## Background
Plants that grind, machine and assemble small metal parts need a small six-axis industrial arm to load machines, handle parts and hold tools. They run it themselves, two shifts a day, and their own fitters repair it. We expect to build 400 a year. We are a general machine builder with milling, turning, grinding, sheet metal, welding and painting. Foundries, forges, moulders, platers, heat treaters and electronics assemblers supply us.

## Goals
- Carry 8 kg at the tool flange, at a working radius of 919 mm from the base axis to the wrist centre.
- Work on a floor, a wall or a ceiling.
- Travel at least: base ±160°; shoulder −90° to +120° from upright; elbow −195° to +60° from a level forearm; forearm roll ±155°; wrist bend ±115°; flange ±320°.
- Reach 250°/s on each of the first three axes, 300°/s on the next two and 550°/s at the flange, each moving alone.
- Let the tool load the last three axes with 10, 10 and 6 N m.
- Repeat a position within ±0.03 mm.
- Bring two 4 mm air lines and ten 24 V signal wires to the forearm.
- Hold its pose when power fails, and know its position afterwards.
- Let fitters change motors, belts and cables on site, with hand tools and a hoist.

## Constraints
- Mass: 85 kg at most.
- IP67, in grinding dust and water-based coolant. No cable or hose may run outside the arm.
- Foot: four M12 bolts on a 220 mm square.
- Tool face: ISO 9409-1-31.5-4-M5.
- Drives, 24 V supply and stop circuit stand in a separate cabinet, which feeds 220 V servo motors.

The designer's answer:

## What 8 kg asks of each joint

The radius divides into 35 + 455 + √(428² + 35²) = 919 mm, and the flange lies 107 mm beyond the wrist centre. The worst pose is level and stretched. The payload alone then gives 8 × 9.81 × 0.99 = 78 N m at the shoulder (J2) and 8 × 9.81 × 0.535 = 42 N m at the elbow (J3). With the links I estimate 238 and 81 N m, to be confirmed by weighing. On a wall the base axis (J1) carries the stretched arm too, about 258 N m. On a floor or ceiling it holds nothing.

## Getting the cables through the joints

Fourteen cables and hoses must pass J1, and none may run outside. That decides most of the layout.

| Choice | Taken | Alternative | Why it loses |
|---|---|---|---|
| J1 drive | Motor 65 mm off centre, gear pair, hollow reducer | Motor on the axis | It fills the axis that the harness needs |
| J2 and J3 drives | Motor on the axis, harness through the opposite side | Motor in the upper arm, with a belt | Needs a hatch in the loaded waist, and adds two belts to renew |
| Shoulder | Held between two cheeks | Held on one side | J1's 470 N m peak would all tilt the reducer's own bearing |
| J2 ratio | 126 | 141 | 250°/s would take 5,875 of the motor's 6,000 rpm, which leaves 2 % in hand; 126 leaves 12 % |
| Moving housings | Cast aluminium | Cast iron | About 2.7 times the weight, carried by J2 and J3 |

## Six drives against their loads

| Axis | Load, N m | Rated at the joint, N m | Reducer, N m | Top speed, motor speed |
|---|---|---|---|---|
| J1 | 258 on a wall | 3.18 × 97.7 × 0.83 = 258 | 265 | 335°/s, 5,460 rpm |
| J2 | 238 | 3.18 × 126 × 0.8 = 320 | 412 | 280°/s, 5,880 rpm |
| J3 | 81 | 1.91 × 81 × 0.8 = 124, listed as 123 | 245 | 370°/s, 5,000 rpm |
| J4 | 10 from the tool | 17 | 25 | 345°/s, 4,600 rpm |
| J5 | 10 from the tool | 16 | 16 | 375°/s, 5,000 rpm |
| J6 | 6 from the tool | 7 | 7 | 650°/s, 5,420 rpm |

J1 and J2 use the same 1000 W motor, J3 has 600 W, and the last three axes have 100 W each, so the owner stocks three kinds. The first three reducers are cycloidal and the others strain wave.

J4 must be hollow for the harness, so its motor sits beside the axis and drives by belt. A 100 mm motor on the J5 axis would stand out beside the forearm. It lies across the forearm instead, also with a belt.

## A shoulder and elbow that can be assembled

The J2 reducer ends flush with the upper arm's barrel, 2 mm clear of the turret's cheek, so arm and reducer are lowered in together. A hub from outside joins output and cheek. Its 7 mm wall sees about 3 MPa at the 612 N m peak: 612,000 / (2π × 65.5² × 7).

On the idle side a hollow trunnion carries a 130 × 165 bearing. The two supports are about 136 mm apart, so J1's peak loads that bearing with 470 / 0.136 = 3.5 kN.

The elbow with its reducer is 93 + 111 = 204 mm wide, and the fork is 190 mm inside. One cheek is therefore a separate casting, located by two dowels.

## Folding past the turret

The upper arm's waist runs from 80 mm behind its centre line to 36 mm ahead, and its front is hollowed 13 mm for the turret's deck and the folded forearm. Treated as a 103 × 152 mm box with 7.5 mm walls, it sees about 5 MPa at J2's peak (612,000 / 118,000 mm³).

J1, J2, J3 and J5 meet urethane-cushioned stops one to two degrees beyond their software limits, save J3 when it folds with the forearm rolled. J1 travels a full turn, so its pin throws a swinging lever from one stop post to the other. At peak torque the J2 stop takes 612 / 0.114 = 5.4 kN, so its post is a hardened 12 mm dowel.

## Pieces, materials and processes

| Pieces | Material | Process |
|---|---|---|
| Base, turret, upper arm, loose cheek, elbow, nose, forearm, wrist, elbow cap, shoulder and forearm covers | Aluminium A356, T6 | Sand cast, milled; wide seats honed |
| J2 hub, J2 and J3 trunnions, motor adapters, wrist nose | Aluminium 6061-T6 | Turned, drilled; trunnions ground and hard anodised |
| J1 cable tube, J5 trunnion | Steel C45 | Turned, hardened, ground |
| Tool flange | Steel 42CrMo4 | Turned, hardened, ground |
| Stop lever | Steel C45 | Milled, hardened at the tip |
| Flat lids, arm covers | Aluminium 5052-H32 | Laser cut |
| Connector and junction plates, motor plate and bracket | Steel S235 | Laser cut, tapped; bracket bent |
| Cable saddles and guides | Galvanised steel DX51D | Laser cut, bent |
| J4 cable tube | Acetal | Turned |
| Gaskets | NBR, closed-cell foam | Die cut |
| Encoder board | FR4 | Etched, placed |

At 400 a year, sand casting gives hollow housings without permanent moulds. It asks for draft, typically 1°, for 2.5 mm of stock on the main machined faces, and for cores that can be held and cleaned out. The base, which no joint lifts, is aluminium too, because the arm may weigh only 85 kg. The M12 bolts in its foot therefore need washers, so that their heads don't sink in.

Motors, reducers, the ground J1 gears, belts, pulleys, bearings, seals, connectors and fasteners are bought.

## Keeping coolant out

Every turning joint has a lip seal on a hard track of its own: a sleeve, a hardened steel shaft or a hard-anodised trunnion. Cast covers and the connector plate sit on 1 mm NBR. Flat lids are screwed down metal to metal over 2 mm foam in a 1.3 mm groove, which squeezes the foam by 35 %.

## The harness

The cables are loose cores in thin sleeves. They rise through a 35 mm bore at J1. At J2 and J3 they cross in free loops 240 and 215 mm long, for spans of at most 190 and 180 mm. Plugs under the elbow cap let nose, forearm and wrist come off with their own harness. Saddles with sponge pads clamp the bundle between joints.

## Building and repairing it

Build upward: J1 motor from below, reducer, turret, upper arm, J2 hub and motor, elbow, loose cheek, nose, forearm, wrist; then harness, covers and a leak test. Milled notches set each axis to zero.

The J2 motor comes out on the near side with the arm propped. The J4 belt is seen and tightened through a hatch; changing it also means unplugging the wrist's harness under the elbow cap.

## Check against the brief

- **8 kg payload:** met at J2 and J3 on estimated masses, at 74 % and 66 % of rating with the load's centre at the tool face. J5 lets that centre lie at most 97 mm ahead of the face: 16 / 78.5 = 0.204 m from its axis, less 0.107 m, before the wrist's own weight is taken off.
- **Radius 919 mm:** met.
- **Mounting:** floor and ceiling met in torque; the stretched arm also tilts the J1 reducer's own bearing with about 258 N m at rest, which its supplier has yet to confirm. Wall missed at full stretch: J1 needs about 258 N m of its rated 258 with the load's centre at the tool face, so nothing is left for a longer load or for lasting motion with the arm stretched sideways. That takes a larger J1 reducer and more reduction, which add mass; would the buyer accept less load on a wall instead?
- **Travel:** met, with ±180°, −100° to +135°, −220° to +70°, ±175°, ±130° and ±360°. With the elbow at +70° the rolling forearm clears the barrel by an estimated 1.3 mm, to be checked on castings. One more degree takes 455 × cos 20° × π / 180 = 7.5 mm, so a rolled forearm strikes the barrel before J3 meets its stop. Limit and stop post must move back a few degrees, for which the +60° asked leaves room.
- **Speeds:** met for single axes with little load; the controller lowers them with load and reach. Whether 8 kg at full reach still gets the brief's speeds isn't shown: the run-up has to be worked out from the motors' torque curves.
- **Tool moments:** met, with 17, 16 and 7 N m.
- **±0.03 mm:** to be tested, from one side as ISO 9283 has it. The J1 gears' 0.1 mm backlash alone is 0.1 / 47.5 / 36 × 1,026 = 0.06 mm at the flange if a point is approached from both sides.
- **Air and signals:** met, with two tubes and twelve wires.
- **Power failure:** the brakes hold 1.44 times the load at J1 on a wall, 2.0 times at J2 and 1.9 times at J3, on estimated masses; at J4 to J6 they give 30, 30 and 19 N m against the tool's 10, 10 and 6. A lithium cell keeps the encoders' counts; to be tested.
- **Two shifts:** to be tested. The sealed arm has no fan, so the motors' heat has to be worked out for the plant's cycle, and with it the life of reducers, bearings and belts. The harness needs an endurance run.
- **Repair on site:** met, but slow in places. The J1 motor needs the base lifted, and the J2 reducer needs the upper arm out.
- **85 kg:** not shown yet. The estimate of 81 kg leaves only 5 %, so all parts have to be weighed. An iron base of 23 kg would bring the links to 36 + 18 + 20 + 13 + 5 + 3 = 95 kg; in A356 it weighs 23 × (1 − 1 / 2.7) = 14 kg less. Bought drives make up 32 kg, and smaller ones would cost holding torque. Aluminium bends more than iron. Taken as a tube with the cable window cut out, and without the box behind it, the base's drum tips by 258,000 × 218 / (72,000 × 29,000,000) = 0.000027 rad under the stretched arm. That is 0.03 mm at the flange, against 0.02 mm in iron. The foot and the reducer's seat are not in this sum, and their give has to be measured. Any thicker walls would share the 4 kg left with a larger J1 reducer, and whether that is enough has to be worked out.
- **IP67 and no outside cables:** routing met; sealing to be tested, above all on the drive sides of J2, J3 and J5, which rely on the reducers' own seals. The lids' foam is EPDM, which swells in the oil of coolant emulsions; it must become an oil-resistant foam, such as NBR.
- **Foot, tool face and cabinet supply:** met.

The stops are meant for a slow overrun or a drive's peak torque; a runaway at full speed and reach means a repair, and could carry the arm past its stop into someone. Those of J1, J2 and J3 must hold the loaded arm at full speed, as ISO 10218-1 asks; their crush length has to be worked out, and may cost travel that the brief doesn't need.

Another weakness stays open: J4 and J6 have software limits only. Past them J4 can tear the harness, so it needs a stop; whether J6 needs one too, for the tool's lines, is a question to the buyer.

The model that follows still lacks the larger J1 reducer, such stops, J3's earlier limit and stop post, and the oil-resistant foam. All of them hold up its release. The wall comes first, since a larger reducer reshapes the base.

design.py (build123d, millimetres) builds the pieces and their assembly, and ends with product, the parts list, where each made piece names the folder of its shop programs. Its other words: bodies: what moves as one, the first standing still; joins: how the copies of a body hold; joints: a tree, each at 0 in the pose drawn; stops: copies that meet at the end of a range; couples: gears, screws, belts and cables; followers: pushed along until they touch; cables: drawn only; order: each copy with the way it comes from, and how far; show: about six seconds of the product at work; stands: false if it is held, hung or bolted down; mounted: what a wall, door or bench holds; pushed: stays until it is moved on; yearly: how many are made in a year; spec: the ratings, loads, sizes and flows of such a product; drives: what moves each axis; tools: tool points with their payload. Part 1 of 5:

FILE: design.py
"""Six-axis industrial arm: 8 kg payload, 919 mm working radius, all cables inside."""

import functools
import math
from dataclasses import dataclass, field, replace

from build123d import *


# ---------------------------------------------------------------- axes and pose
J2_X, J2_Z = 35, 462  # shoulder: ahead of J1, above the floor
ARM_L = 455  # J2 to J3
J4_RISE = 35  # J3 to the J4 line
FOREARM_L = 428  # J3 to the wrist centre, along J4
FLANGE_X = 107  # wrist centre to the tool face
J2_POSE, J3_POSE = -20, 1  # from an upright arm with a level forearm; forward and down is positive
RANGES = {"J1": (-180, 180), "J2": (-100, 135), "J3": (-220, 70), "J4": (-175, 175), "J5": (-130, 130), "J6": (-360, 360)}
OVERRUN = 1  # degrees from a software limit to its bumper

# Each link has its own frame: x forward, y across (the drives of J2, J3 and J5 are on the far side, +y), z up.
FLOOR = Location()
ARM = Location((J2_X, 0, J2_Z), (0, J2_POSE, 0))
ELBOW = ARM * Location((0, 0, ARM_L), (0, J3_POSE, 0))
FOREARM = ELBOW * Location((0, 0, J4_RISE))
WRIST = FOREARM * Location((FOREARM_L, 0, 0))

# ---------------------------------------------------------------- shop sizes
STOCK = 2.5  # machining stock on castings
DRAFT = 1
LEAD = 0.5  # lead-in chamfer of seats and spigots
PLAY = 0.04  # taken off the diameter of a spigot: h7 in H7
BORED_TO = 100  # the boring head ends here; wider seats of reducers, bearings and hub are milled under size and honed to H7
PRESS = 0.03  # taken off a reamed hole that keeps its pin
LAND_STOCK = 1.5  # on small cast lands and bosses
GASKET_T, GASKET_GAP = 1, 0.8  # soft NBR, 40 Shore A: as cut, as squeezed
FOAM_T, FOAM_W, REBATE = 2, 4.5, 1.3  # ring of closed-cell foam under a sheet lid: as cut, width, and depth of the rebate that sets its squeeze of 35 %
DOWEL, SMALL_DOWEL = (6, 16), (3, 8)
SLOT_PLAY = (0.02, 1)  # of a dowel in its slot: across, along
NOTCH_W = 4
PITCH = {3: 0.5, 4: 0.7, 5: 0.8, 6: 1, 8: 1.25, 10: 1, 16: 1.5}  # M10 and M16 are the fine threads of fittings
CLEARANCE = {3: 3.4, 4: 4.5, 5: 5.5, 6: 6.6, 8: 9, 12: 13.5}
COUNTERBORE = {3: 6, 4: 8, 5: 9.5, 6: 11, 8: 14}
HEADS = {"ISO4762": {3: (5.5, 3, 2.5), 4: (7, 4, 3), 5: (8.5, 5, 4), 6: (10, 6, 5), 8: (13, 8, 6)},  # diameter, height, key
         "ISO7380": {3: (5.7, 1.65, 2), 4: (7.6, 2.2, 2.5), 8: (14, 4.4, 5)}}
CAP, BUTTON = HEADS


# ---------------------------------------------------------------- places
def sign(way):
    return -1 if way[0] == "-" else 1


def point(way, level, spot=(0, 0)):
    """The point at level along the axis of way; spot gives the other two of x, y, z in their order."""
    coordinates = list(spot)
    coordinates.insert("xyz".index(way[-1]), level)
    return Vector(*coordinates)


def facing(way, level, spot=(0, 0), turn=0):
    """The place whose z points along way."""
    return Plane(point(way, level, spot), point(way, 0, (1, 0)), point(way, sign(way))).location * Rot(0, 0, turn)


def sheet(axis, level):
    """The sketch plane across an axis, with the other two of x, y, z as its coordinates."""
    return facing("-y" if axis[-1] == "y" else "+" + axis[-1], level)


def polar(radius, angle, centre=(0, 0)):
    return centre[0] + radius * math.cos(math.radians(angle)), centre[1] + radius * math.sin(math.radians(angle))


def ring(pcd, count, start=0, centre=(0, 0)):
    return [polar(pcd / 2, start + 360 * k / count, centre) for k in range(count)]


def corners(a, b, centre=(0, 0)):
    return [(centre[0] + i * a, centre[1] + j * b) for i, j in ((1, 1), (-1, 1), (-1, -1), (1, -1))]


def moved(spots, by):
    return [(a + by[0], b + by[1]) for a, b in spots]


# ---------------------------------------------------------------- sketches
def joined(bends):
    """The face inside bends (start, middle, end of each arc), with straight lines from one to the next."""
    edges = []
    for (start, middle, end), following in zip(bends, bends[1:] + bends[:1]):
        if (end - start).length > 1e-6:
            edges.append(Edge.make_three_point_arc(start, middle, end))
        if (following[0] - end).length > 1e-6:
            edges.append(Edge.make_line(end, following[0]))
    face = Face(Wire(edges))
    return face if face.normal_at().Z > 0 else -face


def outline(*points):
    """A polygon; a third number rounds that corner."""
    bends = []
    for k, corner in enumerate(points):
        here, radius = Vector(*corner[:2]), corner[2] if len(corner) > 2 else 0
        back, on = ((Vector(*points[j % len(points)][:2]) - here).normalized() for j in (k - 1, k + 1))
        half = math.radians(back.get_angle(on)) / 2
        leg = radius / math.tan(half)
        bends.append((here + back * leg, here + (back + on).normalized() * (radius / math.sin(half) - radius) if radius else here, here + on * leg))
    return joined(bends)


def wrap(*circles, inset=0):
    """The outline that runs anticlockwise round circles (a, b, radius); a negative radius is a hollow."""
    circles = [(Vector(a, b), r - inset) for a, b, r in circles]
    normals = []
    for (p, r), (q, s) in zip(circles, circles[1:] + circles[:1]):
        normals.append(math.degrees(math.atan2((q - p).Y, (q - p).X) - math.acos((r - s) / (q - p).length)))
    bends = []
    for k, (centre, r) in enumerate(circles):
        sweep = (normals[k] - normals[k - 1]) % 360 - 360 * (r < 0)
        bends.append(tuple(centre + Vector(*polar(r, normals[k - 1] + sweep * f)) for f in (0, 0.5, 1)))
    return joined(bends)


def oblong(a0, a1, b0, b1, radius=0):
    return outline((a0, b0, radius), (a1, b0, radius), (a1, b1, radius), (a0, b1, radius))


def panel(width, height, radius=0, centre=(0, 0)):
    return oblong(centre[0] - width / 2, centre[0] + width / 2, centre[1] - height / 2, centre[1] + height / 2, radius)


def disc(diameter, centre=(0, 0)):
    return Face(Wire.make_circle(diameter / 2, Plane((*centre, 0))))


def mirrored(half):
    """The corners of a profile that is symmetric about its second axis."""
    return [*half, *((-a, *rest) for a, *rest in half[::-1])]


# ---------------------------------------------------------------- features, inside a BuildPart
def pad(sketch, axis, start, end, draft=0, mode=Mode.ADD):
    """Extrudes a sketch along an axis; with draft it narrows from start to end."""
    way = point(axis, end - start)
    extrude([face if face.normal_at().dot(way) > 0 else -face for face in (sheet(axis, start) * sketch).faces()], abs(end - start), taper=draft, mode=mode)


def pocket(sketch, axis, start, end, draft=0):
    pad(sketch, axis, start, end, draft, Mode.SUBTRACT)


def turn(profile, axis="z", centre=(0, 0), mode=Mode.ADD):
    """Revolves a profile of (radius, level) about an axis."""
    revolve(facing("+" + axis[-1], 0, centre) * (Plane.XZ * outline(*profile)), Axis(point(axis, 0, centre), point(axis, 1)), mode=mode)


def blend(axis, *levels, ruled=True, mode=Mode.ADD):
    """Lofts through sketches, each given as (level, face)."""
    add(Solid.make_loft([(sheet(axis, level) * face).outer_wire() for level, face in levels], ruled), mode=mode)


def cushion(face, axis, half, edge=0, draft=DRAFT, middle=0):
    """A sketch on the parting, drawn out both ways with draft; edge rounds the rims of both ends."""
    with BuildPart() as body:
        pad(face, axis, middle, middle + half, draft)
        pad(face, axis, middle, middle - half, draft)
        if edge:
            ends = body.faces().sort_by(Axis((0, 0, 0), point(axis, 1)))
            fillet(ends[0].edges() + ends[-1].edges(), edge)
    return body.part


def cut(*tools):
    """Takes seats and holes out of the part."""
    for tool in tools:
        add(tool if isinstance(tool, list) else tool.solids(), mode=Mode.SUBTRACT)


def spun(profile, place):
    return place * Solid.revolve(Plane.XZ * outline(*profile), 360, Axis.Z)


@dataclass
class Seat:
    """A stepped bore that opens toward way at level; steps are (diameter, level of its floor)."""
    way: str
    level: float
    steps: list
    centre: tuple = (0, 0)
    lead: float = LEAD

    def rows(self):
        """Radius, top, floor and lead-in of each step, in depths under the mouth; a narrow ledge has no room for a lead-in."""
        depths = [0, *(abs(floor - self.level) for _, floor in self.steps)]
        ledges = [99, *((a[0] - b[0]) / 2 for a, b in zip(self.steps, self.steps[1:]))]
        return [(d / 2, top, floor, self.lead * (ledge >= 4)) for (d, _), top, floor, ledge in zip(self.steps, depths, depths[1:], ledges)]

    def solids(self):
        profile = [(0, 0)]
        for radius, top, floor, lead in self.rows():
            profile += [(radius + lead, -top), (radius, -top - lead)][lead == 0:] + [(radius, -floor)]
        return [spun([*profile, (0, profile[-1][1])], facing(self.way, self.level, self.centre))]


@dataclass
class Holes:
    """Holes that open toward way at level: drilled, reamed, tapped (with a pilot below, if blind) or flat-bottomed."""
    kind: str
    way: str
    level: float
    spots: list
    d: float
    depth: float
    through: bool = False
    above: float = 2  # how far the metal round the mouth may stand over level
    frame: Location = field(default_factory=Location)

    @property
    def pilot(self):
        """Diameter and depth of the drilling under a blind thread or reamed hole."""
        return (round(self.d - PITCH[self.d], 1), self.depth + 2 * PITCH[self.d]) if self.kind == "tap" else (round(self.d) - 0.2, self.depth + 1)

    def places(self):
        return [self.frame * facing(self.way, self.level, spot) for spot in self.spots]

    def spot_faces(self, d, above=3):
        return replace(self, kind="flat", d=d, depth=0, through=False, above=above)

    def solids(self):
        depth = self.depth + self.through
        profile = [(0, self.above), (self.d / 2, self.above), (self.d / 2, -depth)]
        if self.kind in ("tap", "ream") and not self.through:
            profile += [(self.pilot[0] / 2, -depth), (self.pilot[0] / 2, -self.pilot[1])]
        return [spun([*profile, (0, profile[-1][1])], place) for place in self.places()]


@dataclass
class PinSlot:
    """Takes a dowel that only clocks. It points at the pilot or dowel that centres the two pieces, so that their distance may scatter."""
    way: str
    level: float
    spot: tuple
    d: float
    depth: float
    toward: tuple = (0, 0)
    frame: Location = field(default_factory=Location)

    def outline(self):
        (across, along), angle = SLOT_PLAY, math.degrees(math.atan2(self.toward[1] - self.spot[1], self.toward[0] - self.spot[0]))
        return wrap(*((*end, (self.d + across) / 2) for end in ring(along, 2, angle, self.spot)))

    def solids(self):
        return [self.frame * Solid.extrude(sheet(self.way, self.level + sign(self.way)) * self.outline(), point(self.way, -sign(self.way) * (self.depth + 1)))]


def hole_and_slot(pins, way, depth):
    """What the other piece has for a pair of dowels: the first centres it, the second clocks it."""
    first, second = pins.spots
    return replace(pins, way=way, spots=[first], depth=depth), PinSlot(way, pins.level, second, pins.d, depth, first)


@dataclass
class RingLead:
    """The cone that squeezes an O-ring into a bore of diameter d, which opens toward way at level."""
    way: str
    level: float
    d: float
    length: float
    angle: float

    def radius(self, depth):
        return self.d / 2 + (self.length - depth) * math.tan(math.radians(self.angle))

    def solids(self):
        return [spun([(0, 0), (self.radius(0), 0), (self.d / 2, -self.length), (0, -self.length)], facing(self.way, self.level))]


@dataclass
class Notch:
    """Half of a zero mark, open toward way at level. With the joint at zero, a gauge blade drops into both halves."""
    way: str
    level: float
    ends: tuple
    depth: float = 4

    def solids(self):
        slot = sheet(self.way, self.level + sign(self.way) * STOCK) * wrap(*((*end, NOTCH_W / 2) for end in self.ends))
        return [Solid.extrude(slot, point(self.way, -sign(self.way) * (self.depth + STOCK)))]


@dataclass
class Bolts:
    """A set of screws with their heads toward way. They clamp grip onto the face at level, which has the threads."""
    way: str
    level: float
    spots: list
    size: int
    length: float
    grip: float
    head: str = CAP
    wall: float = 0  # thickness of the threaded wall, if the holes go through it
    sunk: float = 0  # depth of the counterbores or spot faces
    painted: bool = False
    frame: Location = field(default_factory=Location)

    @property
    def name(self):
        return f"{'Painted screw' if self.painted else 'Screw' if self.head == CAP else 'Button screw'} M{self.size}x{self.length:g}"

    @property
    def seat(self):
        return self.level + sign(self.way) * self.grip

    @property
    def threads(self):
        depth = self.wall or math.ceil(2 * (self.length - self.grip + 1.5 * PITCH[self.size])) / 2
        return Holes("tap", self.way, self.level, self.spots, self.size, depth, bool(self.wall), frame=self.frame)

    @property
    def holes(self):
        return Holes("drill", self.way, self.seat, self.spots, CLEARANCE[self.size], self.grip, True, frame=self.frame)

    @property
    def sinks(self):
        return Holes("flat", self.way, self.seat, self.spots, COUNTERBORE[self.size], 0, above=self.sunk, frame=self.frame)

    def solids(self):
        """What the clamped piece gives up."""
        return self.holes.solids() + (self.sinks.solids() if self.sunk else [])

    def places(self):
        return self.holes.places()

    def at(self, place):
        """The same screws on a unit that stands at place."""
        return replace(self, frame=place * self.frame)


@dataclass
class Rebate:
    """Runs round the opening under a lid, inside its screws, and holds the foam ring. The lid is screwed down on the metal beside it."""
    bolts: Bolts
    opening: Face

    def outline(self, less=0):
        return Face(self.opening.outer_wire().offset_2d(FOAM_W - less))

    @property
    def floor(self):
        return self.bolts.level - sign(self.bolts.way) * REBATE

    def solids(self):
        way = self.bolts.way
        return [Solid.extrude(sheet(way, self.floor) * self.outline(), point(way, sign(way) * (REBATE + 1)))]


# ---------------------------------------------------------------- bought drives
@dataclass(frozen=True)
class Servo:
    """AC servo with shaft seal, brake and encoder. Its face lies on z = 0, the shaft points up, the sockets look along +y."""
    watts: int
    torque: tuple  # rated, peak and of the brake, N m
    frame: float
    diagonal: float
    pilot: float
    pcd: float
    screw: int
    flange: float
    shaft: float
    shaft_l: float
    key: float
    end_thread: int
    lengths: tuple  # stator, brake, encoder
    encoder_d: float
    power_at: tuple  # the power socket: across, level
    grams: tuple  # stator, rotor, brake, encoder

    @property
    def title(self):
        return f"AC servo motor 220 V {self.watts} W, {self.torque[0]} N m, 6000 rpm at most, with thermal protector, 24 V brake of {self.torque[2]} N m and 17-bit absolute encoder"

    @property
    def sockets(self):
        """Spots of the power socket and the encoder socket."""
        return self.power_at, (0, self.lengths[2] / 2 - sum(self.lengths))

    @property
    def power_on(self):
        return "brake" if -self.power_at[1] > self.lengths[0] else "stator"

    @property
    def shaft_thread(self):
        return Holes("tap", "+z", self.shaft_l, [(0, 0)], self.end_thread, 2 * self.end_thread + 1)

    def bolts(self, length, wall=0):
        return Bolts("-z", 0, ring(self.pcd, 4, 45), self.screw, length, self.flange, wall=wall)


@dataclass(frozen=True)
class Reducer:
    """Closed reducer with its own output bearing. The flange stands on z = 0, the output face looks up."""
    title: str
    ratio: float
    flange: float
    flange_t: float
    pcd: float
    count: int
    screw: int
    body: float
    depth: float  # body under the flange
    out_z: float
    out_d: float
    out_spots: list
    out_screw: int
    shaft: float  # outside of the input shaft
    grams: tuple  # housing, output, input
    pin_angle: float  # of the dowel that clocks the output, on its bolt circle
    grease_at: tuple = ()  # the grease way through the output of a cycloidal unit
    bore: float = 0  # of a hollow unit
    hub: tuple = ()  # input end of a hollow unit: diameter, level of its face, bolt circle, thread
    motor: Servo = None  # the motor that a coaxial unit takes
    back: tuple = ()  # its rear face: pilot, bolt circle, thread; thickness of the adapter
    ring_z: float = -5  # the O-ring on its pilot

    @property
    def motor_place(self):
        return Location((0, 0, -self.depth - self.back[3]))

    @property
    def adapter_bolts(self):
        _, pcd, size, thickness = self.back
        return Bolts("-z", -self.depth, ring(pcd, 4), size, {3: 10, 5: 16}[size], thickness - size - 0.5, sunk=size + 1)

    @property
    def motor_bolts(self):
        """Their threads are blind where the adapter, with its spigot, is thick enough."""
        bolts = self.motor.bolts({4: 12, 5: 16, 6: 20}[self.motor.screw])
        metal = self.back[3] + ADAPTER_SPIGOT * (self.motor.pcd < self.back[0])
        return replace(bolts, wall=metal * (bolts.threads.pilot[1] > metal)).at(self.motor_place)

    @property
    def draw_bolt(self):
        """Draws the input onto the motor's shaft, through the middle of the output."""
        size = self.motor.end_thread
        return Bolts("+z", self.motor.shaft_l, [(0, 0)], size, *{3: (10, 4), 5: (16, 8), 8: (20, 8)}[size], sunk=self.out_z).at(self.motor_place)

    @property
    def foot(self):
        """Level of the output's bearing."""
        return min(10, self.out_z - 14)

    @property
    def dowel(self):
        return DOWEL if self.out_screw > 4 else SMALL_DOWEL

    def pin_hole(self, frame=Location()):
        """The dowel's hole in the output."""
        d, length = self.dowel
        return Holes("ream", "+z", self.out_z, [polar(math.hypot(*self.out_spots[0]), self.pin_angle)], d, length / 2 + d / 6, frame=frame)

    def pin_slot(self, frame=Location()):
        """Its radial slot in the link that the output carries."""
        d, length = self.dowel
        return PinSlot("-z", self.out_z, self.pin_hole().spots[0], d, length / 2, frame=frame)

    def ports(self, web, frame=Location()):
        """Plugged threads in the web that covers a coaxial unit's output: the grease outlet, and the inlet, which also passes the draw bolt."""
        return [Holes("tap", "+z", self.out_z + web, [spot], size, web, True, frame=frame) for spot, size in ((self.grease_at, GREASE_PLUG[0]), ((0, 0), ACCESS_PLUG[0]))]

    @property
    def guide_place(self):
        """The cable guide lies over the motor's upper flat."""
        return self.motor_place * facing("+y", 0).inverse() * Pos(0, 0, self.motor.frame / 2 + GUIDE_GAP)

    def hub_bolts(self, length, grip):
        _, level, pcd, size = self.hub
        return Bolts("-z", level, ring(pcd, 6), size, length, grip, wall=-level - self.depth - UNIT_GAP)

    def bolts(self, length, wall=0, over=0, sunk=0):
        return Bolts("+z", 0, ring(self.pcd, self.count), self.screw, length, self.flange_t + over, wall=wall, sunk=sunk)

    def output_bolts(self, length, grip, sunk=0):
        return Bolts("+z", self.out_z, self.out_spots, self.out_screw, length, grip, sunk=sunk)


SERVO_1000 = Servo(1000, (3.18, 9.5, 3.8), 80, 104, 70, 90, 6, 8, 19, 30, 6, 8, (96, 32, 22), 64, (-14, -112), (2200, 870, 600, 140))  # J2, and J1, which carries the arm's weight on a wall
SERVO_600 = Servo(600, (1.91, 5.73, 1.9), 60, 80, 50, 70, 5, 7, 14, 30, 5, 5, (93, 32, 22), 50, (-12, -109), (1200, 470, 340, 80))
SERVO_100 = Servo(100, (0.32, 0.95, 0.38), 40, 54, 30, 46, 4, 5, 8, 25, 3, 3, (54, 28, 18), 36, (0, -16), (320, 110, 130, 40))
PILOT_H, COLLAR_H = 2.5, 4  # a motor's pilot and its shaft's shoulder, over its face
POWER_PLUG, ENCODER_PLUG, PLUG_TONGUE = (12, 16, 7), (11, 12, 7), (8, 9, 4)  # across, along the motor, height
UNIT_GAP = 0.3  # between the parts of a bought unit
REGISTER = 3  # depth of the pilot recesses of reducers and adapters
ADAPTER_SPIGOT = REGISTER - 0.5
ORING_CORD, ORING_GROOVE = 2, (1.5, 2.7)  # depth, width
OUTPUT_PROUD = 4  # a reducer's output over its body
OUTPUT_PILOT = 3  # how far it enters the link that it carries
GREASE_PLUG, ACCESS_PLUG, GREASE_WAY = (10, 8, 14, 5), (16, 12, 21, 8), 6  # DIN 908: thread, its length, collar, key
J1_GEAR = Reducer("two-stage cycloidal reducer, hollow unit 27, 36 to 1, 265 N m, bore 44", 36, 214, 14, 197, 12, 8, 181, 18, 50, 150, ring(120, 12), 8, 54, (5000, 2800, 700), 15, (-39, 15), bore=44, hub=(66, -25, 56, 5))
J2_GEAR = Reducer("two-stage cycloidal reducer 42, 126 to 1, 412 N m", 126, 159, 16, 147, 16, 6, 134, 21.5, 44, 118, ring(96, 12, 15), 8, 32, (3700, 2350, 250), 180, polar(22, 60), motor=SERVO_1000, back=(104, 118, 5, 10))
J3_GEAR = Reducer("two-stage cycloidal reducer 25, 81 to 1, 245 N m", 81, 133, 16, 121, 12, 6, 108, 20, 42, 94, ring(74, 9), 8, 26, (2200, 1350, 250), 180, polar(22, 60), motor=SERVO_600, back=(76, 92, 5, 14))
J4_GEAR = Reducer("strain wave reducer, size 20, hollow with pulley flange, ratio 50, 25 N m", 50, 95, 8, 84, 12, 3, 74, 25.5, 19, 62, ring(46, 8), 4, 26, (900, 240, 85), 22.5, bore=21, hub=(34, -31.5, 27.5, 3))
J5_GEAR = Reducer("strain wave reducer, short unit 17 with input shaft, 50 to 1, 16 N m", 50, 72, 6, 65, 12, 3, 57, 5, 24, 48, ring(38, 8), 4, 8, (310, 170, 15), 22.5, ring_z=10)
J6_GEAR = Reducer("strain wave reducer, high torque unit 14, 50 to 1, 7 N m", 50, 76, 7, 69, 8, 3, 56, 12, 24, 40, [polar(15, a) for a in (75, 105, 165, 195, 255, 285)], 3, 15, (340, 130, 40), 0, motor=SERVO_100, back=(36, 44, 3, 8))

# Lip seals and the bearings on the idle sides: bore, outside, width
J1_SEAL, J2_SEAL, J3_SEAL, J4_SEAL, SMALL_SEAL = (230, 250, 10), (130, 165, 13), (105, 130, 12), (100, 120, 12), (40, 52, 5)
J2_BEARING, J3_BEARING, J5_BEARING = (130, 165, 18), (105, 130, 13), (40, 52, 7)
J1_SLEEVE, J4_SLEEVE = (225, J1_SEAL[0], 17), (96, J4_SEAL[0], 17)  # hardened tracks for the lips, on the castings' spigots
SLEEVE_GAP = 0.16  # taken off the milled spigots under them, for the retaining compound
SLIDING_FIT, BOND_GAP = 0.02, 0.03  # on the diameter: an inner ring floats on its trunnion, g6; a bonded seat leaves room for retaining compound
HARD_COAT = 0.03  # hard anodising on the aluminium trunnions
FLOAT = 0.4  # play of a trunnion in its cheek: it centres itself in the bearing, and is tightened with the joint in the middle of its range
SEAL_GRIP, SEAL_LEAD = 0.2, 20  # a lip seal's case is so much over its seat, and its lip under the track; angle of the lead-in that spreads the lip

# Belt stages of J4 and J5: HTD 3M, 9 wide
BELT_PITCH, BELT_W, SMALL_TEETH, LARGE_TEETH = 3, 9, 30, 48
J4_BELT_TEETH, J5_BELT_TEETH = 72, 128
BELT_RISE = 18  # middle of the belt over the motor's face
PULLEY_FACE, PULLEY_FLANGE, PULLEY_HUB = 10.5, 1, (20, 6)
PULLEY_GROOVE = (1.28, 2, 1.84, 0.88)  # depth, width at mouth and floor, corner
BELT_BACK, BELT_LAND, BELT_TOOTH = 0.8, 0.38, [(0.35, 1.15), (0.65, 0.94), (0.88, 0.55), (1.1, 0)]  # from the pitch line; half a tooth
PLATE_T, PLATE_SLOTS = 4, [(12, 29), (12, -29)]  # motor plate: slots toward the driven pulley, and across
SLACKEN, TIGHTEN = 5, 1  # the plate's travel from its drawn place; slack, the belt lifts over a flange


def pitch_radius(teeth):
    return teeth * BELT_PITCH / (2 * math.pi)


def belt_centres(teeth):
    """Distance of the pulleys on a taut belt of so many teeth."""
    small, large, centres = pitch_radius(SMALL_TEETH), pitch_radius(LARGE_TEETH), 100
    for _ in range(20):
        lean = math.asin((large - small) / centres)
        centres = (teeth * BELT_PITCH - math.pi * (large + small) - 2 * lean * (large - small)) / (2 * math.cos(lean))
    return centres


# ---------------------------------------------------------------- base and J1 (floor frame)
FOOT_W, FOOT_T = 275, 21
DRUM_R, DRUM_H, DRUM_WALL = 137, 243, 6
BOX_X, BOX_W, BOX_H, BOX_WALL = -222.5, 189, 233, 6  # rear face and width as machined for the lids
LID_BOSS = (11, 11)  # behind each lid screw, so that its thread stays blind: diameter, depth from the land
FOOT_HOLES = Holes("drill", "-z", 0, corners(110, 110), CLEARANCE[12], FOOT_T, True)
FOOT_DOWELS = Holes("ream", "-z", 0, [(85, 120), (-85, -120)], 8, 10)
BOTTOM_OPENING, BOTTOM_LID_D, BOTTOM_LID_T, BOTTOM_LAND = 234, 263, 3, 7
SIDE_LID, SIDE_LID_AT, SIDE_LID_T, SIDE_WINDOW = (84, 146), (-166, 123), 4, (58, 118)
SIDE_LID_SPOTS = [(a, b) for a in (-37, 37) for b in (-67, 0, 67)]
REAR_PLATE, REAR_AT, REAR_T, REAR_WINDOW = (160, 166), (0, 122), 4, (134, 140)
REAR_SPOTS = [*corners(74, 77), (0, 77), (0, -77), (74, 0), (-74, 0)]
HEAVY_AT, HEAVY_SIZE, HEAVY_SPOTS, HEAVY_CUTOUT = (-42, -22), (43, 93, 24), corners(16, 41.5), (35, 66)  # on the rear plate
REAR_AIR, REAR_SOCKETS = [(-50, 50), (-28, 50)], [(4, 50), (42, 50)]  # for the tool's cable, and for the encoders
BOARD, BOARD_AT, BOARD_T, STANDOFF_H = (64, 96), (28, -16), 1.6, 12
BOARD_SPOTS, BOARD_CORNER = corners(28, 44), 3
BOARD_SOCKETS, BOARD_HEADER, BOARD_CELL = [(-18, 32.5 - 13 * k) for k in range(6)], (2, 0), (21, 0)
CELL_SPOTS = moved([(-6, -23.25), (6, 23.25)], BOARD_CELL)  # pegs of the cell's holder
J1_SEAT, GEAR_FLOOR, J1_MOTOR_Z, J1_DECK = 218, 172, 162, 198
GEAR_MODULE, PINION_TEETH, WHEEL_TEETH, BACKLASH = 1.25, 28, 76, 0.1  # a bought pair, ground after hardening; its backlash on these centres is 0.2 arcmin of J1
J1_CENTRES = GEAR_MODULE * (PINION_TEETH + WHEEL_TEETH) / 2
WHEEL_Z, PINION_Z, PINION_HUB = (-14, 2), (15.5, 34), 31  # teeth: from the input hub, from the motor's face
PINION_END, END_WASHER = 30.5, (8.4, 24, 2)
J1_TUBE = (SMALL_SEAL[0], 35, 64, 4, 126)  # outside, bore, flange, its thickness, length under it
LEVER_AT, LEVER_Z, LEVER_L, LEVER_TIP, LEVER_HUB = (-180, 0), 235, 41, 2.5, (18, 24.8)
LEVER_SWING = 23  # so little that the pin always meets the lever's side, and throws it over
LEVER_TAPER = math.degrees(math.asin((LEVER_HUB[0] / 2 - LEVER_TIP) / (LEVER_L - LEVER_TIP)))
LEVER_BAR = (2, 19)  # underside and top of the bar, over the hub's foot
LEVER_PIN = (10, 25, 16, 7, 13)  # shoulder screw ISO 7379: shoulder, head, thread length
POST_D, POST_L, POST_X = 12, 40, 20  # the posts meet the lever so far along its flank
LEVER_BUMPER, BUMPER = (20, 16), (28, 14)  # urethane sleeves on the stop posts of J1, and of J2 and J3

J1_UNIT = facing("+z", J1_SEAT)
J1_MOTOR = facing("+z", J1_MOTOR_Z, (J1_CENTRES, 0))
J1_FLANGE_BOLTS = J1_GEAR.bolts(25).at(J1_UNIT)
J1_WHEEL_BOLTS = J1_GEAR.hub_bolts(20, -WHEEL_Z[0])
PINION_BOLT = Bolts("+z", SERVO_1000.shaft_l, [(0, 0)], SERVO_1000.end_thread, 16, PINION_END + END_WASHER[2] - SERVO_1000.shaft_l, BUTTON)
J1_MOTOR_BOLTS = SERVO_1000.bolts(16, GEAR_FLOOR - J1_MOTOR_Z).at(J1_MOTOR)
J1_BORES = Seat("+z", DRUM_H, [(J1_SEAL[1], DRUM_H - J1_SEAL[2]), (236, J1_SEAT), (J1_GEAR.body, GEAR_FLOOR), (SMALL_SEAL[1], GEAR_FLOOR - SMALL_SEAL[2]), (J1_TUBE[0] + 4, J1_MOTOR_Z - 3)])
J1_MOTOR_SEAT = Seat("-z", J1_MOTOR_Z, [(SERVO_1000.pilot, J1_MOTOR_Z + 3), (48, GEAR_FLOOR + 1)], (J1_CENTRES, 0))
BOTTOM_SEAT = Seat("-z", 0, [(BOTTOM_LID_D + 1, BOTTOM_LAND)])
BOTTOM_BOLTS = Bolts("-z", BOTTOM_LAND, ring(252, 8, 22.5), 4, 10, BOTTOM_LID_T, BUTTON)
SIDE_BOLTS = [Bolts(way, sign(way) * BOX_W / 2, moved(SIDE_LID_SPOTS, SIDE_LID_AT), 4, 10, SIDE_LID_T, BUTTON) for way in ("-y", "+y")]
BOTTOM_REBATE = Rebate(BOTTOM_BOLTS, disc(BOTTOM_OPENING + 2 * LAND_STOCK))  # clear of the cored edge
SIDE_REBATES = [Rebate(bolts, panel(*SIDE_WINDOW, 10, SIDE_LID_AT)) for bolts in SIDE_BOLTS]
REAR_BOLTS = Bolts("-x", BOX_X, moved(REAR_SPOTS, REAR_AT), 4, 10, REAR_T + GASKET_GAP, BUTTON)
REAR_INSIDE = BOX_X - GASKET_GAP
REAR = facing("+x", REAR_INSIDE - REAR_T, REAR_AT)  # the connector plate's outer face
HEAVY_FLANGE = 6  # with its own gasket
HEAVY_BOLTS = Bolts("-z", 0, moved(HEAVY_SPOTS, HEAVY_AT), 4, 10, HEAVY_FLANGE, wall=REAR_T)
BOARD_BOLTS = Bolts("+z", 0, BOARD_SPOTS, 3, 6, BOARD_T, BUTTON)
BOARD_PLACE = REAR * Location((*BOARD_AT, STANDOFF_H))
GREASE_PORT = Holes("tap", "+y", DRUM_R - 1, [(0, GEAR_FLOOR + 8)], GREASE_PLUG[0], 10)  # inlet of the gear case
GREASE_BORE = replace(GREASE_PORT, kind="drill", d=GREASE_WAY, depth=DRUM_R - J1_GEAR.body / 2, through=True)
BASE_NOTCH = Notch("+z", DRUM_H, ((0, DRUM_R - 3), (0, DRUM_R + 3)))
LEVER_THREAD = Holes("tap", "+z", LEVER_Z, [LEVER_AT], 8, 14.5)
POST_SPOTS = [polar((LEVER_HUB[0] + LEVER_BUMPER[0]) / 2, side * (LEVER_SWING - LEVER_TAPER + 90), polar(POST_X, side * (LEVER_SWING - LEVER_TAPER), LEVER_AT)) for side in (-1, 1)]
POST_HOLES = Holes("ream", "+z", BOX_H, POST_SPOTS, POST_D - PRESS, POST_L - LEVER_BUMPER[1])

# Cable saddles: inside width and height, breadth, thickness, span of the screws
SADDLE_W, SADDLE_H, SADDLE_B, SADDLE_T, SADDLE_SPAN, SADDLE_L = 46, 12, 14, 1.5, 68, 80
SADDLE_PAD = (45, SADDLE_B, SADDLE_H / 2)  # firm sponge, one under the crown and one on the land: empty they meet, so every line is pressed between them
FOOT_BOSS = (18, 2)  # under saddles and earth terminals: diameter, height
TERMINAL_T, LOCK_WASHER = 0.8, (4.3, 8, 0.5)
SADDLE_BOLTS = Bolts("+z", 0, ring(SADDLE_SPAN, 2), 4, 6, SADDLE_T)
EARTH_BOLT = Bolts("+z", 0, [(0, 0)], 4, 6, TERMINAL_T + LOCK_WASHER[2])
BASE_SADDLE, BASE_EARTH = facing("-z", J1_MOTOR_Z, (-80, 0), 90), facing("-z", J1_MOTOR_Z, (-36, -62))
BASE_FEET = [SADDLE_BOLTS.at(BASE_SADDLE), EARTH_BOLT.at(BASE_EARTH)]

# Cable guides of J2 and J3: a channel that turns with the motor and carries the harness through the trunnion
GUIDE_L, GUIDE_W, GUIDE_H, GUIDE_GAP = 140, 36, 9, 0.5  # length, inside width, height, gap over the motor
GUIDE_WALLS, GUIDE_TONGUE, GUIDE_FOOT, GUIDE_END = (14, 116), 28, 10.5, 3  # the walls' ends; width of tongue and foot; the foot's height; the bar that keeps the ties on
GUIDE_BOLTS = Bolts("-y", 0, ring(19, 2, 0, (0, 6.5)), 3, 8, SADDLE_T, BUTTON)
TIE_W, TIE_T, TIE_HEAD, GUIDE_TIES = 3.6, 1.1, 4.6, (128.5, 133)  # the ties lie behind the brake, over the narrower encoder

# ---------------------------------------------------------------- turret and J2 (floor frame)
J2_AT = (J2_X, J2_Z)
SKIRT_Z, RIM_Z, DECK_Z, DECK_R, TURRET_WALL = 245, 254, 316, 126, 7
DECK_EDGE, DECK_BLEND = 8, 20  # radii of the deck's rim, and of its blends into the cheeks
J1_FACE = J1_SEAT + J1_GEAR.out_z
HUB_T = 12
SHOULDER_R, EGG_AT, EGG_R = 96, (4, 365), 86  # the two circles of a cheek's egg
CHEEK_IN, CHEEK_OUT, CHEEK_FOOT, CHEEK_BORE, CHEEK_FLOOR = 90, 122, (4, 325, 97), 138, 98
PAD_AT, PAD_SIZE, PAD_Y = (-4, 265), (46, 16), 141  # it passes 1.5 over the stop lever
PAD_BLEND = [(-17, 40, 6), (-10, 15, 4), (-4, 4, 3), (LAND_STOCK, 2, 2)]  # it flares into the skirt: level from its face, more length, more height
LUG_X, LUG_Z, LUG_W, STOP_PIN_X, STOP_PIN = 157, (258, 279), 24, 146, (12, 32)
DECK_OPENING, DECK_LID_D, DECK_LID_T, DECK_LAND = 136, 159, 2, DECK_Z + 3
J2_BLOCK_ANGLE, J2_STOP_R, BLOCK_W, J2_BLOCK_H = -58, 114, 20, 12
POST_BOSS = (24, 34)  # inside the wall that takes a stop post
BOX_BOSS_H = 30  # under the box's top, for the stop lever's screw and posts
BUFFER_SPOTS, BUFFER_Z, BUFFER = [(-98, -22), (-98, 22)], DECK_Z + 5, (40, 30)
COVER_H, COVER_WALL, COVER_FLAT = {-1: 43, 1: 53}, 5, 73  # near and far cover
COVER_DOMES = {-1: (34, 18, 1), 1: (50.5, 8, 1.8)}  # height, loss of radius, fullness

J1_OUTPUT_BOLTS = J1_GEAR.output_bolts(25, HUB_T, 5).at(J1_UNIT)
J1_HUB_SEAT = Seat("-z", J1_FACE - OUTPUT_PILOT, [(J1_GEAR.out_d, J1_FACE), (J1_TUBE[0], J1_FACE + HUB_T + 3)])
J1_RING = J1_GEAR.body + 5  # faced with that seat, 1 clear of the reducer's housing
J1_TUBE_BOLTS = Bolts("+z", J1_FACE + HUB_T, ring(54, 4, 45), 4, 10, J1_TUBE[3], BUTTON)
J1_RING_LEAD = RingLead("+z", J1_TUBE_BOLTS.level, J1_TUBE[0] + 2 * ORING_GROOVE[0], 2, SEAL_LEAD)  # ISO 3601-2; its mouth is wider than the ring on the tube
J1_RING_FLOOR = J1_RING_LEAD.level - J1_RING_LEAD.length - ORING_GROOVE[1]
J1_TUBE_SEAT = Seat("+z", J1_TUBE_BOLTS.level + LAND_STOCK, [(J1_TUBE[2] + 2, J1_TUBE_BOLTS.level), (J1_RING_LEAD.d, J1_RING_FLOOR)], lead=0)
J1_PIN_SLOT = J1_GEAR.pin_slot(J1_UNIT)
# Old grease rises through the J1 output, and leaves by a drilled rib and a plug in the turret's back
DRAIN_Z, DRAIN_D, DRAIN_RIB = J1_FACE + 7, 8, 20
J1_RISER = Holes("drill", "-z", J1_FACE, [J1_GEAR.grease_at], GREASE_WAY, DRAIN_Z - J1_FACE)
J1_OUTLET = Holes("tap", "-x", -130, [(J1_GEAR.grease_at[1], DRAIN_Z)], GREASE_PLUG[0], 10)
J1_DRAIN = replace(J1_OUTLET, kind="drill", d=DRAIN_D, depth=J1_GEAR.grease_at[0] + DRAIN_D / 2 - J1_OUTLET.level)
ZERO_X = -30  # the J2 zero mark, behind the stop post
TURRET_NOTCHES = replace(BASE_NOTCH, way="-z", level=SKIRT_Z), Notch("+z", J2_Z + SHOULDER_R - 3, ((J2_X + ZERO_X, CHEEK_IN + 8), (J2_X + ZERO_X, CHEEK_IN - 3)), 5)
DECK_BOLTS = Bolts("+z", DECK_LAND, ring(151, 6), 3, 8, DECK_LID_T, BUTTON)
DECK_REBATE = Rebate(DECK_BOLTS, disc(DECK_OPENING))
BUFFER_THREAD = Holes("tap", "+z", BUFFER_Z, BUFFER_SPOTS, 8, 14)
STOP_PIN_HOLE = Holes("ream", "-z", LUG_Z[0], [(STOP_PIN_X, 0)], STOP_PIN[0] - PRESS, LUG_Z[1] - LUG_Z[0], True)
CHEEK_SEATS = [Seat(way, sign(way) * CHEEK_OUT, [(CHEEK_BORE, sign(way) * (CHEEK_IN - 1))], J2_AT) for way in ("-y", "+y")]
PAD_THREADS = [Holes("tap", way, sign(way) * PAD_Y, ring(20, 2, 0, PAD_AT), 6, 10) for way in ("-y", "+y")]
# Screws on spot faces blank the threads of the transport brackets; the upper front one lies further out, in the cheek's foot
BRACKET_X, BRACKET_Y, BRACKET_Z, BRACKET_STEP, BRACKET_SINK = 88, 89, (283, 304), 11, 15
BRACKET_SEATS = {BRACKET_Y: [(-BRACKET_X, BRACKET_Z[0]), (-BRACKET_X, BRACKET_Z[1]), (BRACKET_X, BRACKET_Z[0])], BRACKET_Y + BRACKET_STEP: [(BRACKET_X, BRACKET_Z[1])]}
BRACKET_BOLTS = [Bolts(way, sign(way) * level, spots, 4, 8, 0, sunk=BRACKET_SINK) for way in ("-y", "+y") for level, spots in BRACKET_SEATS.items()]
COVER_SCREWS, COVER_INSET, COVER_NOTCH = [*((J2_AT, SHOULDER_R, a) for a in (3, 87, 172)), *((EGG_AT, EGG_R, a) for a in (173, 258, 351))], 6, 9
COVER_SPOTS = [polar(radius - COVER_INSET, angle, centre) for centre, radius, angle in COVER_SCREWS]
COVER_BOLTS = [Bolts(way, sign(way) * CHEEK_OUT, COVER_SPOTS, 4, 16, 8) for way in ("-y", "+y")]
COVER_BOSS = (LID_BOSS[0], 15)  # in the cable way, behind the lowest of these screws, so that its thread stays blind: diameter, depth from the land
HUB_D, HUB_FLANGE, HUB_PCD, HUB_BORE = 162, 8, 150, 124  # J2 hub and trunnion
HUB_ROOM = (HUB_D + 3, 15)  # the covers' bosses are milled clear of these flanges and their screws: diameter, depth from the rim
TRUNNION_BOLTS, HUB_BOLTS = (Bolts(way, sign(way) * CHEEK_OUT, ring(HUB_PCD, count, 0, J2_AT), 6, 20, HUB_FLANGE) for way, count in (("-y", 6), ("+y", 12)))
TURRET_SADDLE, TURRET_EARTH = (facing("-y", -CHEEK_FLOOR - FOOT_BOSS[1], spot) for spot in ((12, 328), (60, 358)))
TURRET_FEET = [SADDLE_BOLTS.at(TURRET_SADDLE), EARTH_BOLT.at(TURRET_EARTH)]

# ---------------------------------------------------------------- upper arm (its frame: J2 at the origin, z toward J3)
J3_AT = (0, ARM_L)
BARREL_Y, BARREL_WALL, ARM_WALL, ARM_EDGE = 88, 7, 7.5, 5
WAIST_BACK, WAIST_FRONT, WAIST_Y, WAIST_TOP = -80, 36, 76, 192
HOLLOW_R, HOLLOW_DEPTH, HOLLOW_Z = 140, 13, (100, 185)  # in the waist's front, for the deck's rim and the folded forearm: it sinks in between these heights
SCOOP_R, SCOOP_ANGLE = 84, RANGES["J3"][1] + 3  # in the crotch's lip, round the nose when it is folded so far
FORK_IN, FORK_OUT, FORK_R, FORK_START, CROTCH = 95, 131, 76, 274, 226
FORK_FLOOR, SPLIT_Y = 103, -68  # floor of the cheeks' pockets; face that carries the loose cheek
ARM_COVER_T, FORK_FRONT = 4, 44  # the cover's lower front corner
ARM_COVER_SPOTS = [*(polar(FORK_R - 4.5, a, J3_AT) for a in (0, 90, 180)), (-73.3, 372), (-75, 297), (-19, 278.5), (43.6, 299), (57.8, 375)]
ARM_WINDOW, ARM_LIP = 12, 6  # a lip runs round the cheek's mouth under the cover: how far it is milled from the outside, thickness
J2_SEAT_Y, J2_WEB = BARREL_Y - J2_GEAR.out_z, 16  # the reducer ends flush with the barrel, and is lowered between the cheeks with it
J3_BLOCK_ANGLE, J3_STOP_R, J3_BLOCK_H = -72, 106, 14
J3_BLOCK_WALL = 5  # the block is cored from behind, so that it freezes with the cheek
MARK_AT, MARK_Y = (47, 108), (58, 74)  # lug for a dial gauge
J3_LAND, J3_CHEEK_BORE, J3_FLANGE, J3_BORE = FORK_FLOOR + 5, 108, (126, 4), 96  # the J3 trunnion in the loose cheek
ARM_BOSS_Y = FORK_FLOOR + 3.5  # face of that cheek's bosses for saddle and earth terminal

J2_UNIT = facing("+y", J2_SEAT_Y)
J2_FLANGE_BOLTS = J2_GEAR.bolts(25).at(J2_UNIT)
J2_OUTPUT_BOLTS = J2_GEAR.output_bolts(25, 12).at(facing("+y", J2_SEAT_Y, J2_AT))  # floor frame
J2_DRIVE_SEAT = Seat("+y", BARREL_Y, [(J2_GEAR.flange + 4, J2_SEAT_Y), (J2_GEAR.body, J2_SEAT_Y - J2_WEB - 1)])
J2_BEARING_Y = -BARREL_Y + J2_SEAL[2] + J2_BEARING[2]
J2_IDLE_SEAT = Seat("-y", -BARREL_Y, [(J2_BEARING[1] + BOND_GAP, J2_BEARING_Y)])
J3_SEAT_Y = 69
J3_FACE = J3_SEAT_Y + J3_GEAR.out_z
J3_HUB_SEAT = Seat("-y", FORK_IN + 1, [(J3_GEAR.body + 4, J3_FACE - OUTPUT_PILOT), (J3_GEAR.out_d, J3_FACE)], J3_AT)
J3_OUTPUT_BOLTS = J3_GEAR.output_bolts(20, 10, 4).at(facing("+y", J3_SEAT_Y, J3_AT))

J3_PIN_SLOT, J3_PORTS = J3_GEAR.pin_slot(J3_OUTPUT_BOLTS.frame), J3_GEAR.ports(J3_OUTPUT_BOLTS.grip, J3_OUTPUT_BOLTS.frame)
J3_TRUNNION_SEAT = Seat("+y", -FORK_IN, [(J3_CHEEK_BORE, -J3_LAND - 1)], J3_AT, 0)
J3_TRUNNION_BOLTS = Bolts("-y", -J3_LAND, ring(117, 8, 22.5, J3_AT), 4, 10, J3_FLANGE[1], BUTTON)
ARM_NOTCHES = Notch("+y", BARREL_Y, ((ZERO_X, SHOULDER_R - 7), (ZERO_X, SHOULDER_R))), Notch("-y", FORK_IN, ((3 - FORK_R, ARM_L), (-3 - FORK_R, ARM_L)))
CHEEK_BOLTS = Bolts("-y", SPLIT_Y, [(x, z) for x in (-69, 25) for z in (204, 237)], 6, 20, 8, sunk=40)
CHEEK_PINS = [(-69, 220), (25, 220)]
ARM_PIN_HOLES = Holes("ream", "-y", SPLIT_Y, CHEEK_PINS, DOWEL[0], 9)
CHEEK_PIN_HOLE, CHEEK_PIN_SLOT = hole_and_slot(ARM_PIN_HOLES, "+y", 8)
ARM_COVER_BOLTS = [Bolts(way, sign(way) * FORK_OUT, ARM_COVER_SPOTS, 3, 10, ARM_COVER_T, BUTTON) for way in ("-y", "+y")]
ARM_SADDLE, ARM_EARTH = (facing("-y", -ARM_BOSS_Y, spot, angle) for spot, angle in (((-16, 322), 0), ((-52, 384), 110)))
ARM_FEET = [SADDLE_BOLTS.at(ARM_SADDLE), EARTH_BOLT.at(ARM_EARTH)]


def stop_angle(radius):
    """Degrees from the middle of a stop block to the middle of the bumper that touches it."""
    return math.degrees(math.asin((BLOCK_W + BUMPER[0]) / 2 / radius))


J2_POST_HOLE = Holes("ream", "+y", WAIST_Y - 2, [polar(J2_STOP_R, J2_BLOCK_ANGLE + stop_angle(J2_STOP_R) + RANGES["J2"][1] + OVERRUN)], POST_D - PRESS, POST_L - BUMPER[1])

# ---------------------------------------------------------------- elbow (its frame: J3 at the origin, x along the forearm)
ELBOW_Y, ELBOW_HUB_Y, ELBOW_R, ELBOW_BACK, ELBOW_FRONT, ELBOW_HALF, ELBOW_EDGE, ELBOW_WALL = 78, 93, 77, -72, 124, 81, 20, 6.5
FLARE_R = 97
CAP_TILT = 13
CAP_FRAME = Location((0, 0, 87), (0, -CAP_TILT, 0))  # the slanted seam
CAP_X, CAP_Y, CAP_WALL, CAP_EDGE = (-72, 108), 77, 4.5, 11
CAP_TOP = [(-45, 71), (83, 42)]  # rear and front corner of its roof, over the seam; the front slopes down from there toward the nose
CAP_CORNER = 34  # radius of its front corners, seen from above
CAP_OPENING = (-59, 71, -65, 65)
CAP_SPOTS = [*((x, y) for x in (-52, 20) for y in (-73, 73)), (98, -36), (98, 36)]
CAP_GROOVE = 10
J3_WEB = 16
FRONT_WINDOW, FRONT_WALL = (-38, 38, -37, 78), 10

J3_UNIT = facing("+y", J3_SEAT_Y)
J3_FLANGE_BOLTS = J3_GEAR.bolts(25).at(J3_UNIT)
J3_DRIVE_SEAT = Seat("+y", ELBOW_HUB_Y, [(J3_GEAR.flange + 4, J3_SEAT_Y), (J3_GEAR.body, J3_SEAT_Y - J3_WEB - 1)])
J3_BEARING_Y = -ELBOW_HUB_Y + J3_SEAL[2] + J3_BEARING[2]
J3_IDLE_SEAT = Seat("-y", -ELBOW_HUB_Y, [(J3_BEARING[1] + BOND_GAP, J3_BEARING_Y)])
CAP_BOLTS = Bolts("+z", 0, CAP_SPOTS, 4, 16, 8.8)  # seam frame
CAP_GROOVES = Holes("flat", "+z", CAP_BOLTS.seat, CAP_SPOTS, CAP_GROOVE, 0, above=62)
ELBOW_NOTCH = replace(ARM_NOTCHES[1], way="+y", level=ELBOW_HUB_Y, ends=moved(ARM_NOTCHES[1].ends, (0, -ARM_L)))
J3_POST_HOLES = replace(J2_POST_HOLE, level=ELBOW_Y, spots=[polar(J3_STOP_R, J3_BLOCK_ANGLE + way * (stop_angle(J3_STOP_R) + OVERRUN) + limit) for way, limit in zip((-1, 1), RANGES["J3"])])

# Junction plate under the cap, where the harness of nose, forearm and wrist is unplugged (seam frame)
JUNCTION, JUNCTION_T, JUNCTION_LUG = (-40, 47, -50, 46), 3, (22, 30)
JUNCTION_BOLTS = Bolts("+z", 0, ring(112, 2, 90), 4, 10, JUNCTION_T)
JUNCTION_SOCKETS, JUNCTION_AIR = [(-10, -14), (-10, 8)], [(-26, -38), (-4, -38)]  # power and signals
INLINE_BODY, INLINE_FLANGE, INLINE_TAIL, INLINE_PLUG = (34, 12), (52, 15, 1.5), 10, 17  # section, flange, depth under it, height of the plug
INLINE_BOLTS = Bolts("+z", JUNCTION_T, [spot for centre in JUNCTION_SOCKETS for spot in ring(44, 2, 0, centre)], 3, 6, INLINE_FLANGE[2], BUTTON, JUNCTION_T)
JUNCTION_SADDLE, JUNCTION_EARTH = facing("+z", JUNCTION_T, (38, 0), 90), facing("-z", 0, (-24, 36), 180)
JUNCTION_THREADS = [INLINE_BOLTS.threads, *(replace(bolts, wall=JUNCTION_T).at(place).threads for bolts, place in ((SADDLE_BOLTS, JUNCTION_SADDLE), (EARTH_BOLT, JUNCTION_EARTH)))]

# ---------------------------------------------------------------- nose and J4 (forearm frame: x from J3, on the J4 line)
NOSE_FLANGE, NOSE_END, NOSE_WALL, RIB_W = 10, 250, 6.5, 66
NOSE_ROOT, NOSE_TIP = (ELBOW_Y - 1, ELBOW_HALF - 1, 68), (75, 74, 65.5)  # half width, half height, radius in the flutes
EYE_X, EYE_D, EYE_Z = 168, 20, 89  # boss for a DIN 580 M8 eye bolt, whose shank is 13 long
J4_FACE, J4_MOTOR_X = 238, 157
J4_SEAT_X = J4_FACE - J4_GEAR.out_z
J4_CENTRES = belt_centres(J4_BELT_TEETH)
J4_TUBE, J4_NECK = (20, 17, 34, 3, 92), (20.1, 19, 7)  # its neck is pressed through the forearm's hub: diameter, end, length of the half shell that the harness is tied to
ZERO_Y = -8  # the J4 zero mark
# The J4 belt is checked, tightened and lifted off through a hatch in the nose's far rib. The foot of the motor's bracket slides behind a ledge in that hatch,
# and two screws in slots clamp it from outside
HATCH, HATCH_AT, HATCH_Y, HATCH_T, HATCH_OPENING = (86, 62), (171, 0), ELBOW_Y, 2, (64, 38)
LEDGE_Y, LEDGE_T, LUG_L = 64, 8, 13  # the ledge's inner face and thickness; length of the lugs that the bracket's plate slides on
BRACKET_FOOT, BRACKET_SPOTS = (30, 64, 22), [(37, -11), (57, -11)]  # from the motor's axis toward J4, and back from its face

J4_UNIT = facing("+x", J4_SEAT_X)
J4_MOTOR = facing("+x", J4_MOTOR_X, (0, -J4_CENTRES), 90)  # its x points at the driven pulley
J4_PULLEY_BOLTS = J4_GEAR.hub_bolts(25, 19.5)
J4_FLANGE_BOLTS = J4_GEAR.bolts(16).at(J4_UNIT)
J4_BORES = Seat("+x", NOSE_END, [(J4_SEAL[1], NOSE_END - J4_SEAL[2]), (J4_SEAL[0] + 2, J4_SEAT_X), (J4_GEAR.body, J4_SEAT_X - 15)])
NOSE_SPOTS = [*corners(50, 66), *corners(66, 50)]
NOSE_BOLTS = Bolts("+x", ELBOW_FRONT, NOSE_SPOTS, 6, 20, 9, sunk=14, painted=True)
NOSE_PINS = [(58, 58), (-58, -58)]
ELBOW_PIN_HOLES = Holes("ream", "+x", ELBOW_FRONT, NOSE_PINS, DOWEL[0], 10)
NOSE_PIN_HOLE, NOSE_PIN_SLOT = hole_and_slot(ELBOW_PIN_HOLES, "-x", 7)
BRACKET_FOOT_BOLTS = Bolts("-y", -LEDGE_Y, BRACKET_SPOTS, 5, 12, LEDGE_T, wall=PLATE_T)  # motor's frame
HATCH_BOLTS = Bolts("+y", HATCH_Y, moved([(a, b) for a in (-38, 0, 38) for b in (-26.5, 26.5)], HATCH_AT), 3, 8, HATCH_T, BUTTON)
HATCH_REBATE = Rebate(HATCH_BOLTS, panel(*HATCH_OPENING, 6, HATCH_AT))
EYE_THREAD = Holes("tap", "+z", EYE_Z, [(EYE_X, 0)], 8, 16)
NOSE_NOTCH = Notch("+x", NOSE_END, ((ZERO_Y, 2 - NOSE_TIP[1]), (ZERO_Y, -7 - NOSE_TIP[1])), 8)

# ---------------------------------------------------------------- forearm and J5 (forearm frame)
FOREARM_BACK, FOREARM_HALF, FOREARM_Y, FOREARM_EDGE, FOREARM_WALL = 252, 73, 68, 9, 7
TIP_X, TIP_R, GAP_X, GAP_Y = 438, 55, 330, 45
POCKET_Y, SEAT_Y = 54.5, 53  # floor of the side pockets as cast, and as machined
J5_AT = (FOREARM_L, 0)
J5_CENTRES = belt_centres(J5_BELT_TEETH)
SIDE_COVER_H, SIDE_COVER_WALL, SIDE_COVER_BULGE_H = 17, 4, 12
SIDE_COVER_FOOT, SIDE_COVER_FLAT = ((259, 58, 6), (TIP_X, 51)), ((284, 48, 4), (434, 36))  # rear corners and tip
SIDE_COVER_BULGE = ((274, 54, 5), (433, 45))  # rear and tip are straight bevels; the long flanks are rounded, so that they roll past the J2 barrel with the elbow folded
SIDE_COVER_SPOTS = [(x, side * z) for x, z in ((286, 49), (368, 44), (460, 29)) for side in (-1, 1)]
PORT_PAD, PORT_Z = (262, 329, -27, 27), 74
CROTCH_OPENING, CROTCH_LID, CROTCH_LID_T, CROTCH_LAND = 56, (70, 88), 2, GAP_X + 3
CLIP_AT = (352, -13)
# The J5 stop: a hardened post is pressed into a boss in the near cheek and kept by a washer; its urethane sleeve meets the ends of a step in the wrist
J5_STOP_R, J5_POST, J5_BUMPER, J5_KEEPER = 49, (10, 24), (22, 8), (5.3, 15, 1.2)
J5_STOP_AT, J5_BOSS_Y = polar(J5_STOP_R, 180, J5_AT), GAP_Y + J5_POST[1] - J5_BUMPER[1]
J5_STEP = 1  # room round the sleeve, and under it

J5_UNIT = facing("-y", SEAT_Y + J5_GEAR.flange_t, J5_AT)
J5_MOTOR = facing("+y", SEAT_Y, (FOREARM_L - J5_CENTRES, 0))
J5_TRUNNION_BOLTS, J5_FLANGE_BOLTS = (Bolts(way, sign(way) * SEAT_Y, ring(J5_GEAR.pcd, count, 30, J5_AT), 3, 12, J5_GEAR.flange_t, wall=SEAT_Y - GAP_Y) for way, count in (("-y", 6), ("+y", J5_GEAR.count)))
J5_LAND = J5_GEAR.flange + 2
J5_SEATS = [Seat(way, sign(way) * SEAT_Y, [(J5_GEAR.body, sign(way) * (GAP_Y - 1))], J5_AT) for way in ("-y", "+y")]
J5_PLATE_BOLTS = Bolts("+z", 0, PLATE_SLOTS, 5, 12, PLATE_T, wall=SEAT_Y - GAP_Y).at(J5_MOTOR)
J4_OUTPUT_BOLTS = J4_GEAR.output_bolts(16, 10, 4).at(J4_UNIT)
J4_HUB_SEAT = Seat("-x", J4_FACE - OUTPUT_PILOT, [(J4_GEAR.out_d, J4_FACE), (J4_TUBE[2] + 0.2, J4_FACE + J4_TUBE[3]), (J4_TUBE[0], J4_FACE + 13)])
J4_PIN_SLOT = J4_GEAR.pin_slot(J4_UNIT)
J5_STOP_HOLE = Holes("ream", "-y", -J5_BOSS_Y, [J5_STOP_AT], J5_POST[0] - PRESS, J5_BOSS_Y - GAP_Y, True)
KEEPER_BOLT = Bolts("-y", -J5_BOSS_Y, moved([J5_STOP_AT], (0, -10.5)), 5, 10, J5_KEEPER[2])
FOREARM_NOTCHES = replace(NOSE_NOTCH, way="-x", level=FOREARM_BACK, depth=4), Notch("+x", TIP_X + TIP_R, ((GAP_Y + 8, 0), (GAP_Y - 3, 0)), 3)
FOREARM_EARTH = facing("-y", -POCKET_Y - FOOT_BOSS[1], (345, 33))
FOREARM_FEET = [EARTH_BOLT.at(FOREARM_EARTH)]
SIDE_COVER_BOLTS = [Bolts(way, sign(way) * FOREARM_Y, SIDE_COVER_SPOTS, 3, 20, 12, sunk=8) for way in ("-y", "+y")]
CROTCH_BOLTS = Bolts("+x", CROTCH_LAND, corners(28, 36), 3, 8, CROTCH_LID_T, BUTTON)
CROTCH_REBATE = Rebate(CROTCH_BOLTS, disc(CROTCH_OPENING))
AIR_PORTS = Holes("tap", "+z", PORT_Z, [(284, -14), (284, 14)], 10, 16, True)
SOCKET_PORT = Holes("tap", "+z", PORT_Z, [(310, 0)], 16, 19, True)
TEST_PORT = Holes("tap", "+z", PORT_Z, [(317, 19)], GREASE_PLUG[0], 19, True)  # plugged; the leak test's air goes in here
CLIP_BOLT = Bolts("-y", -J5_BOSS_Y, [CLIP_AT], 4, 6, 1.6)
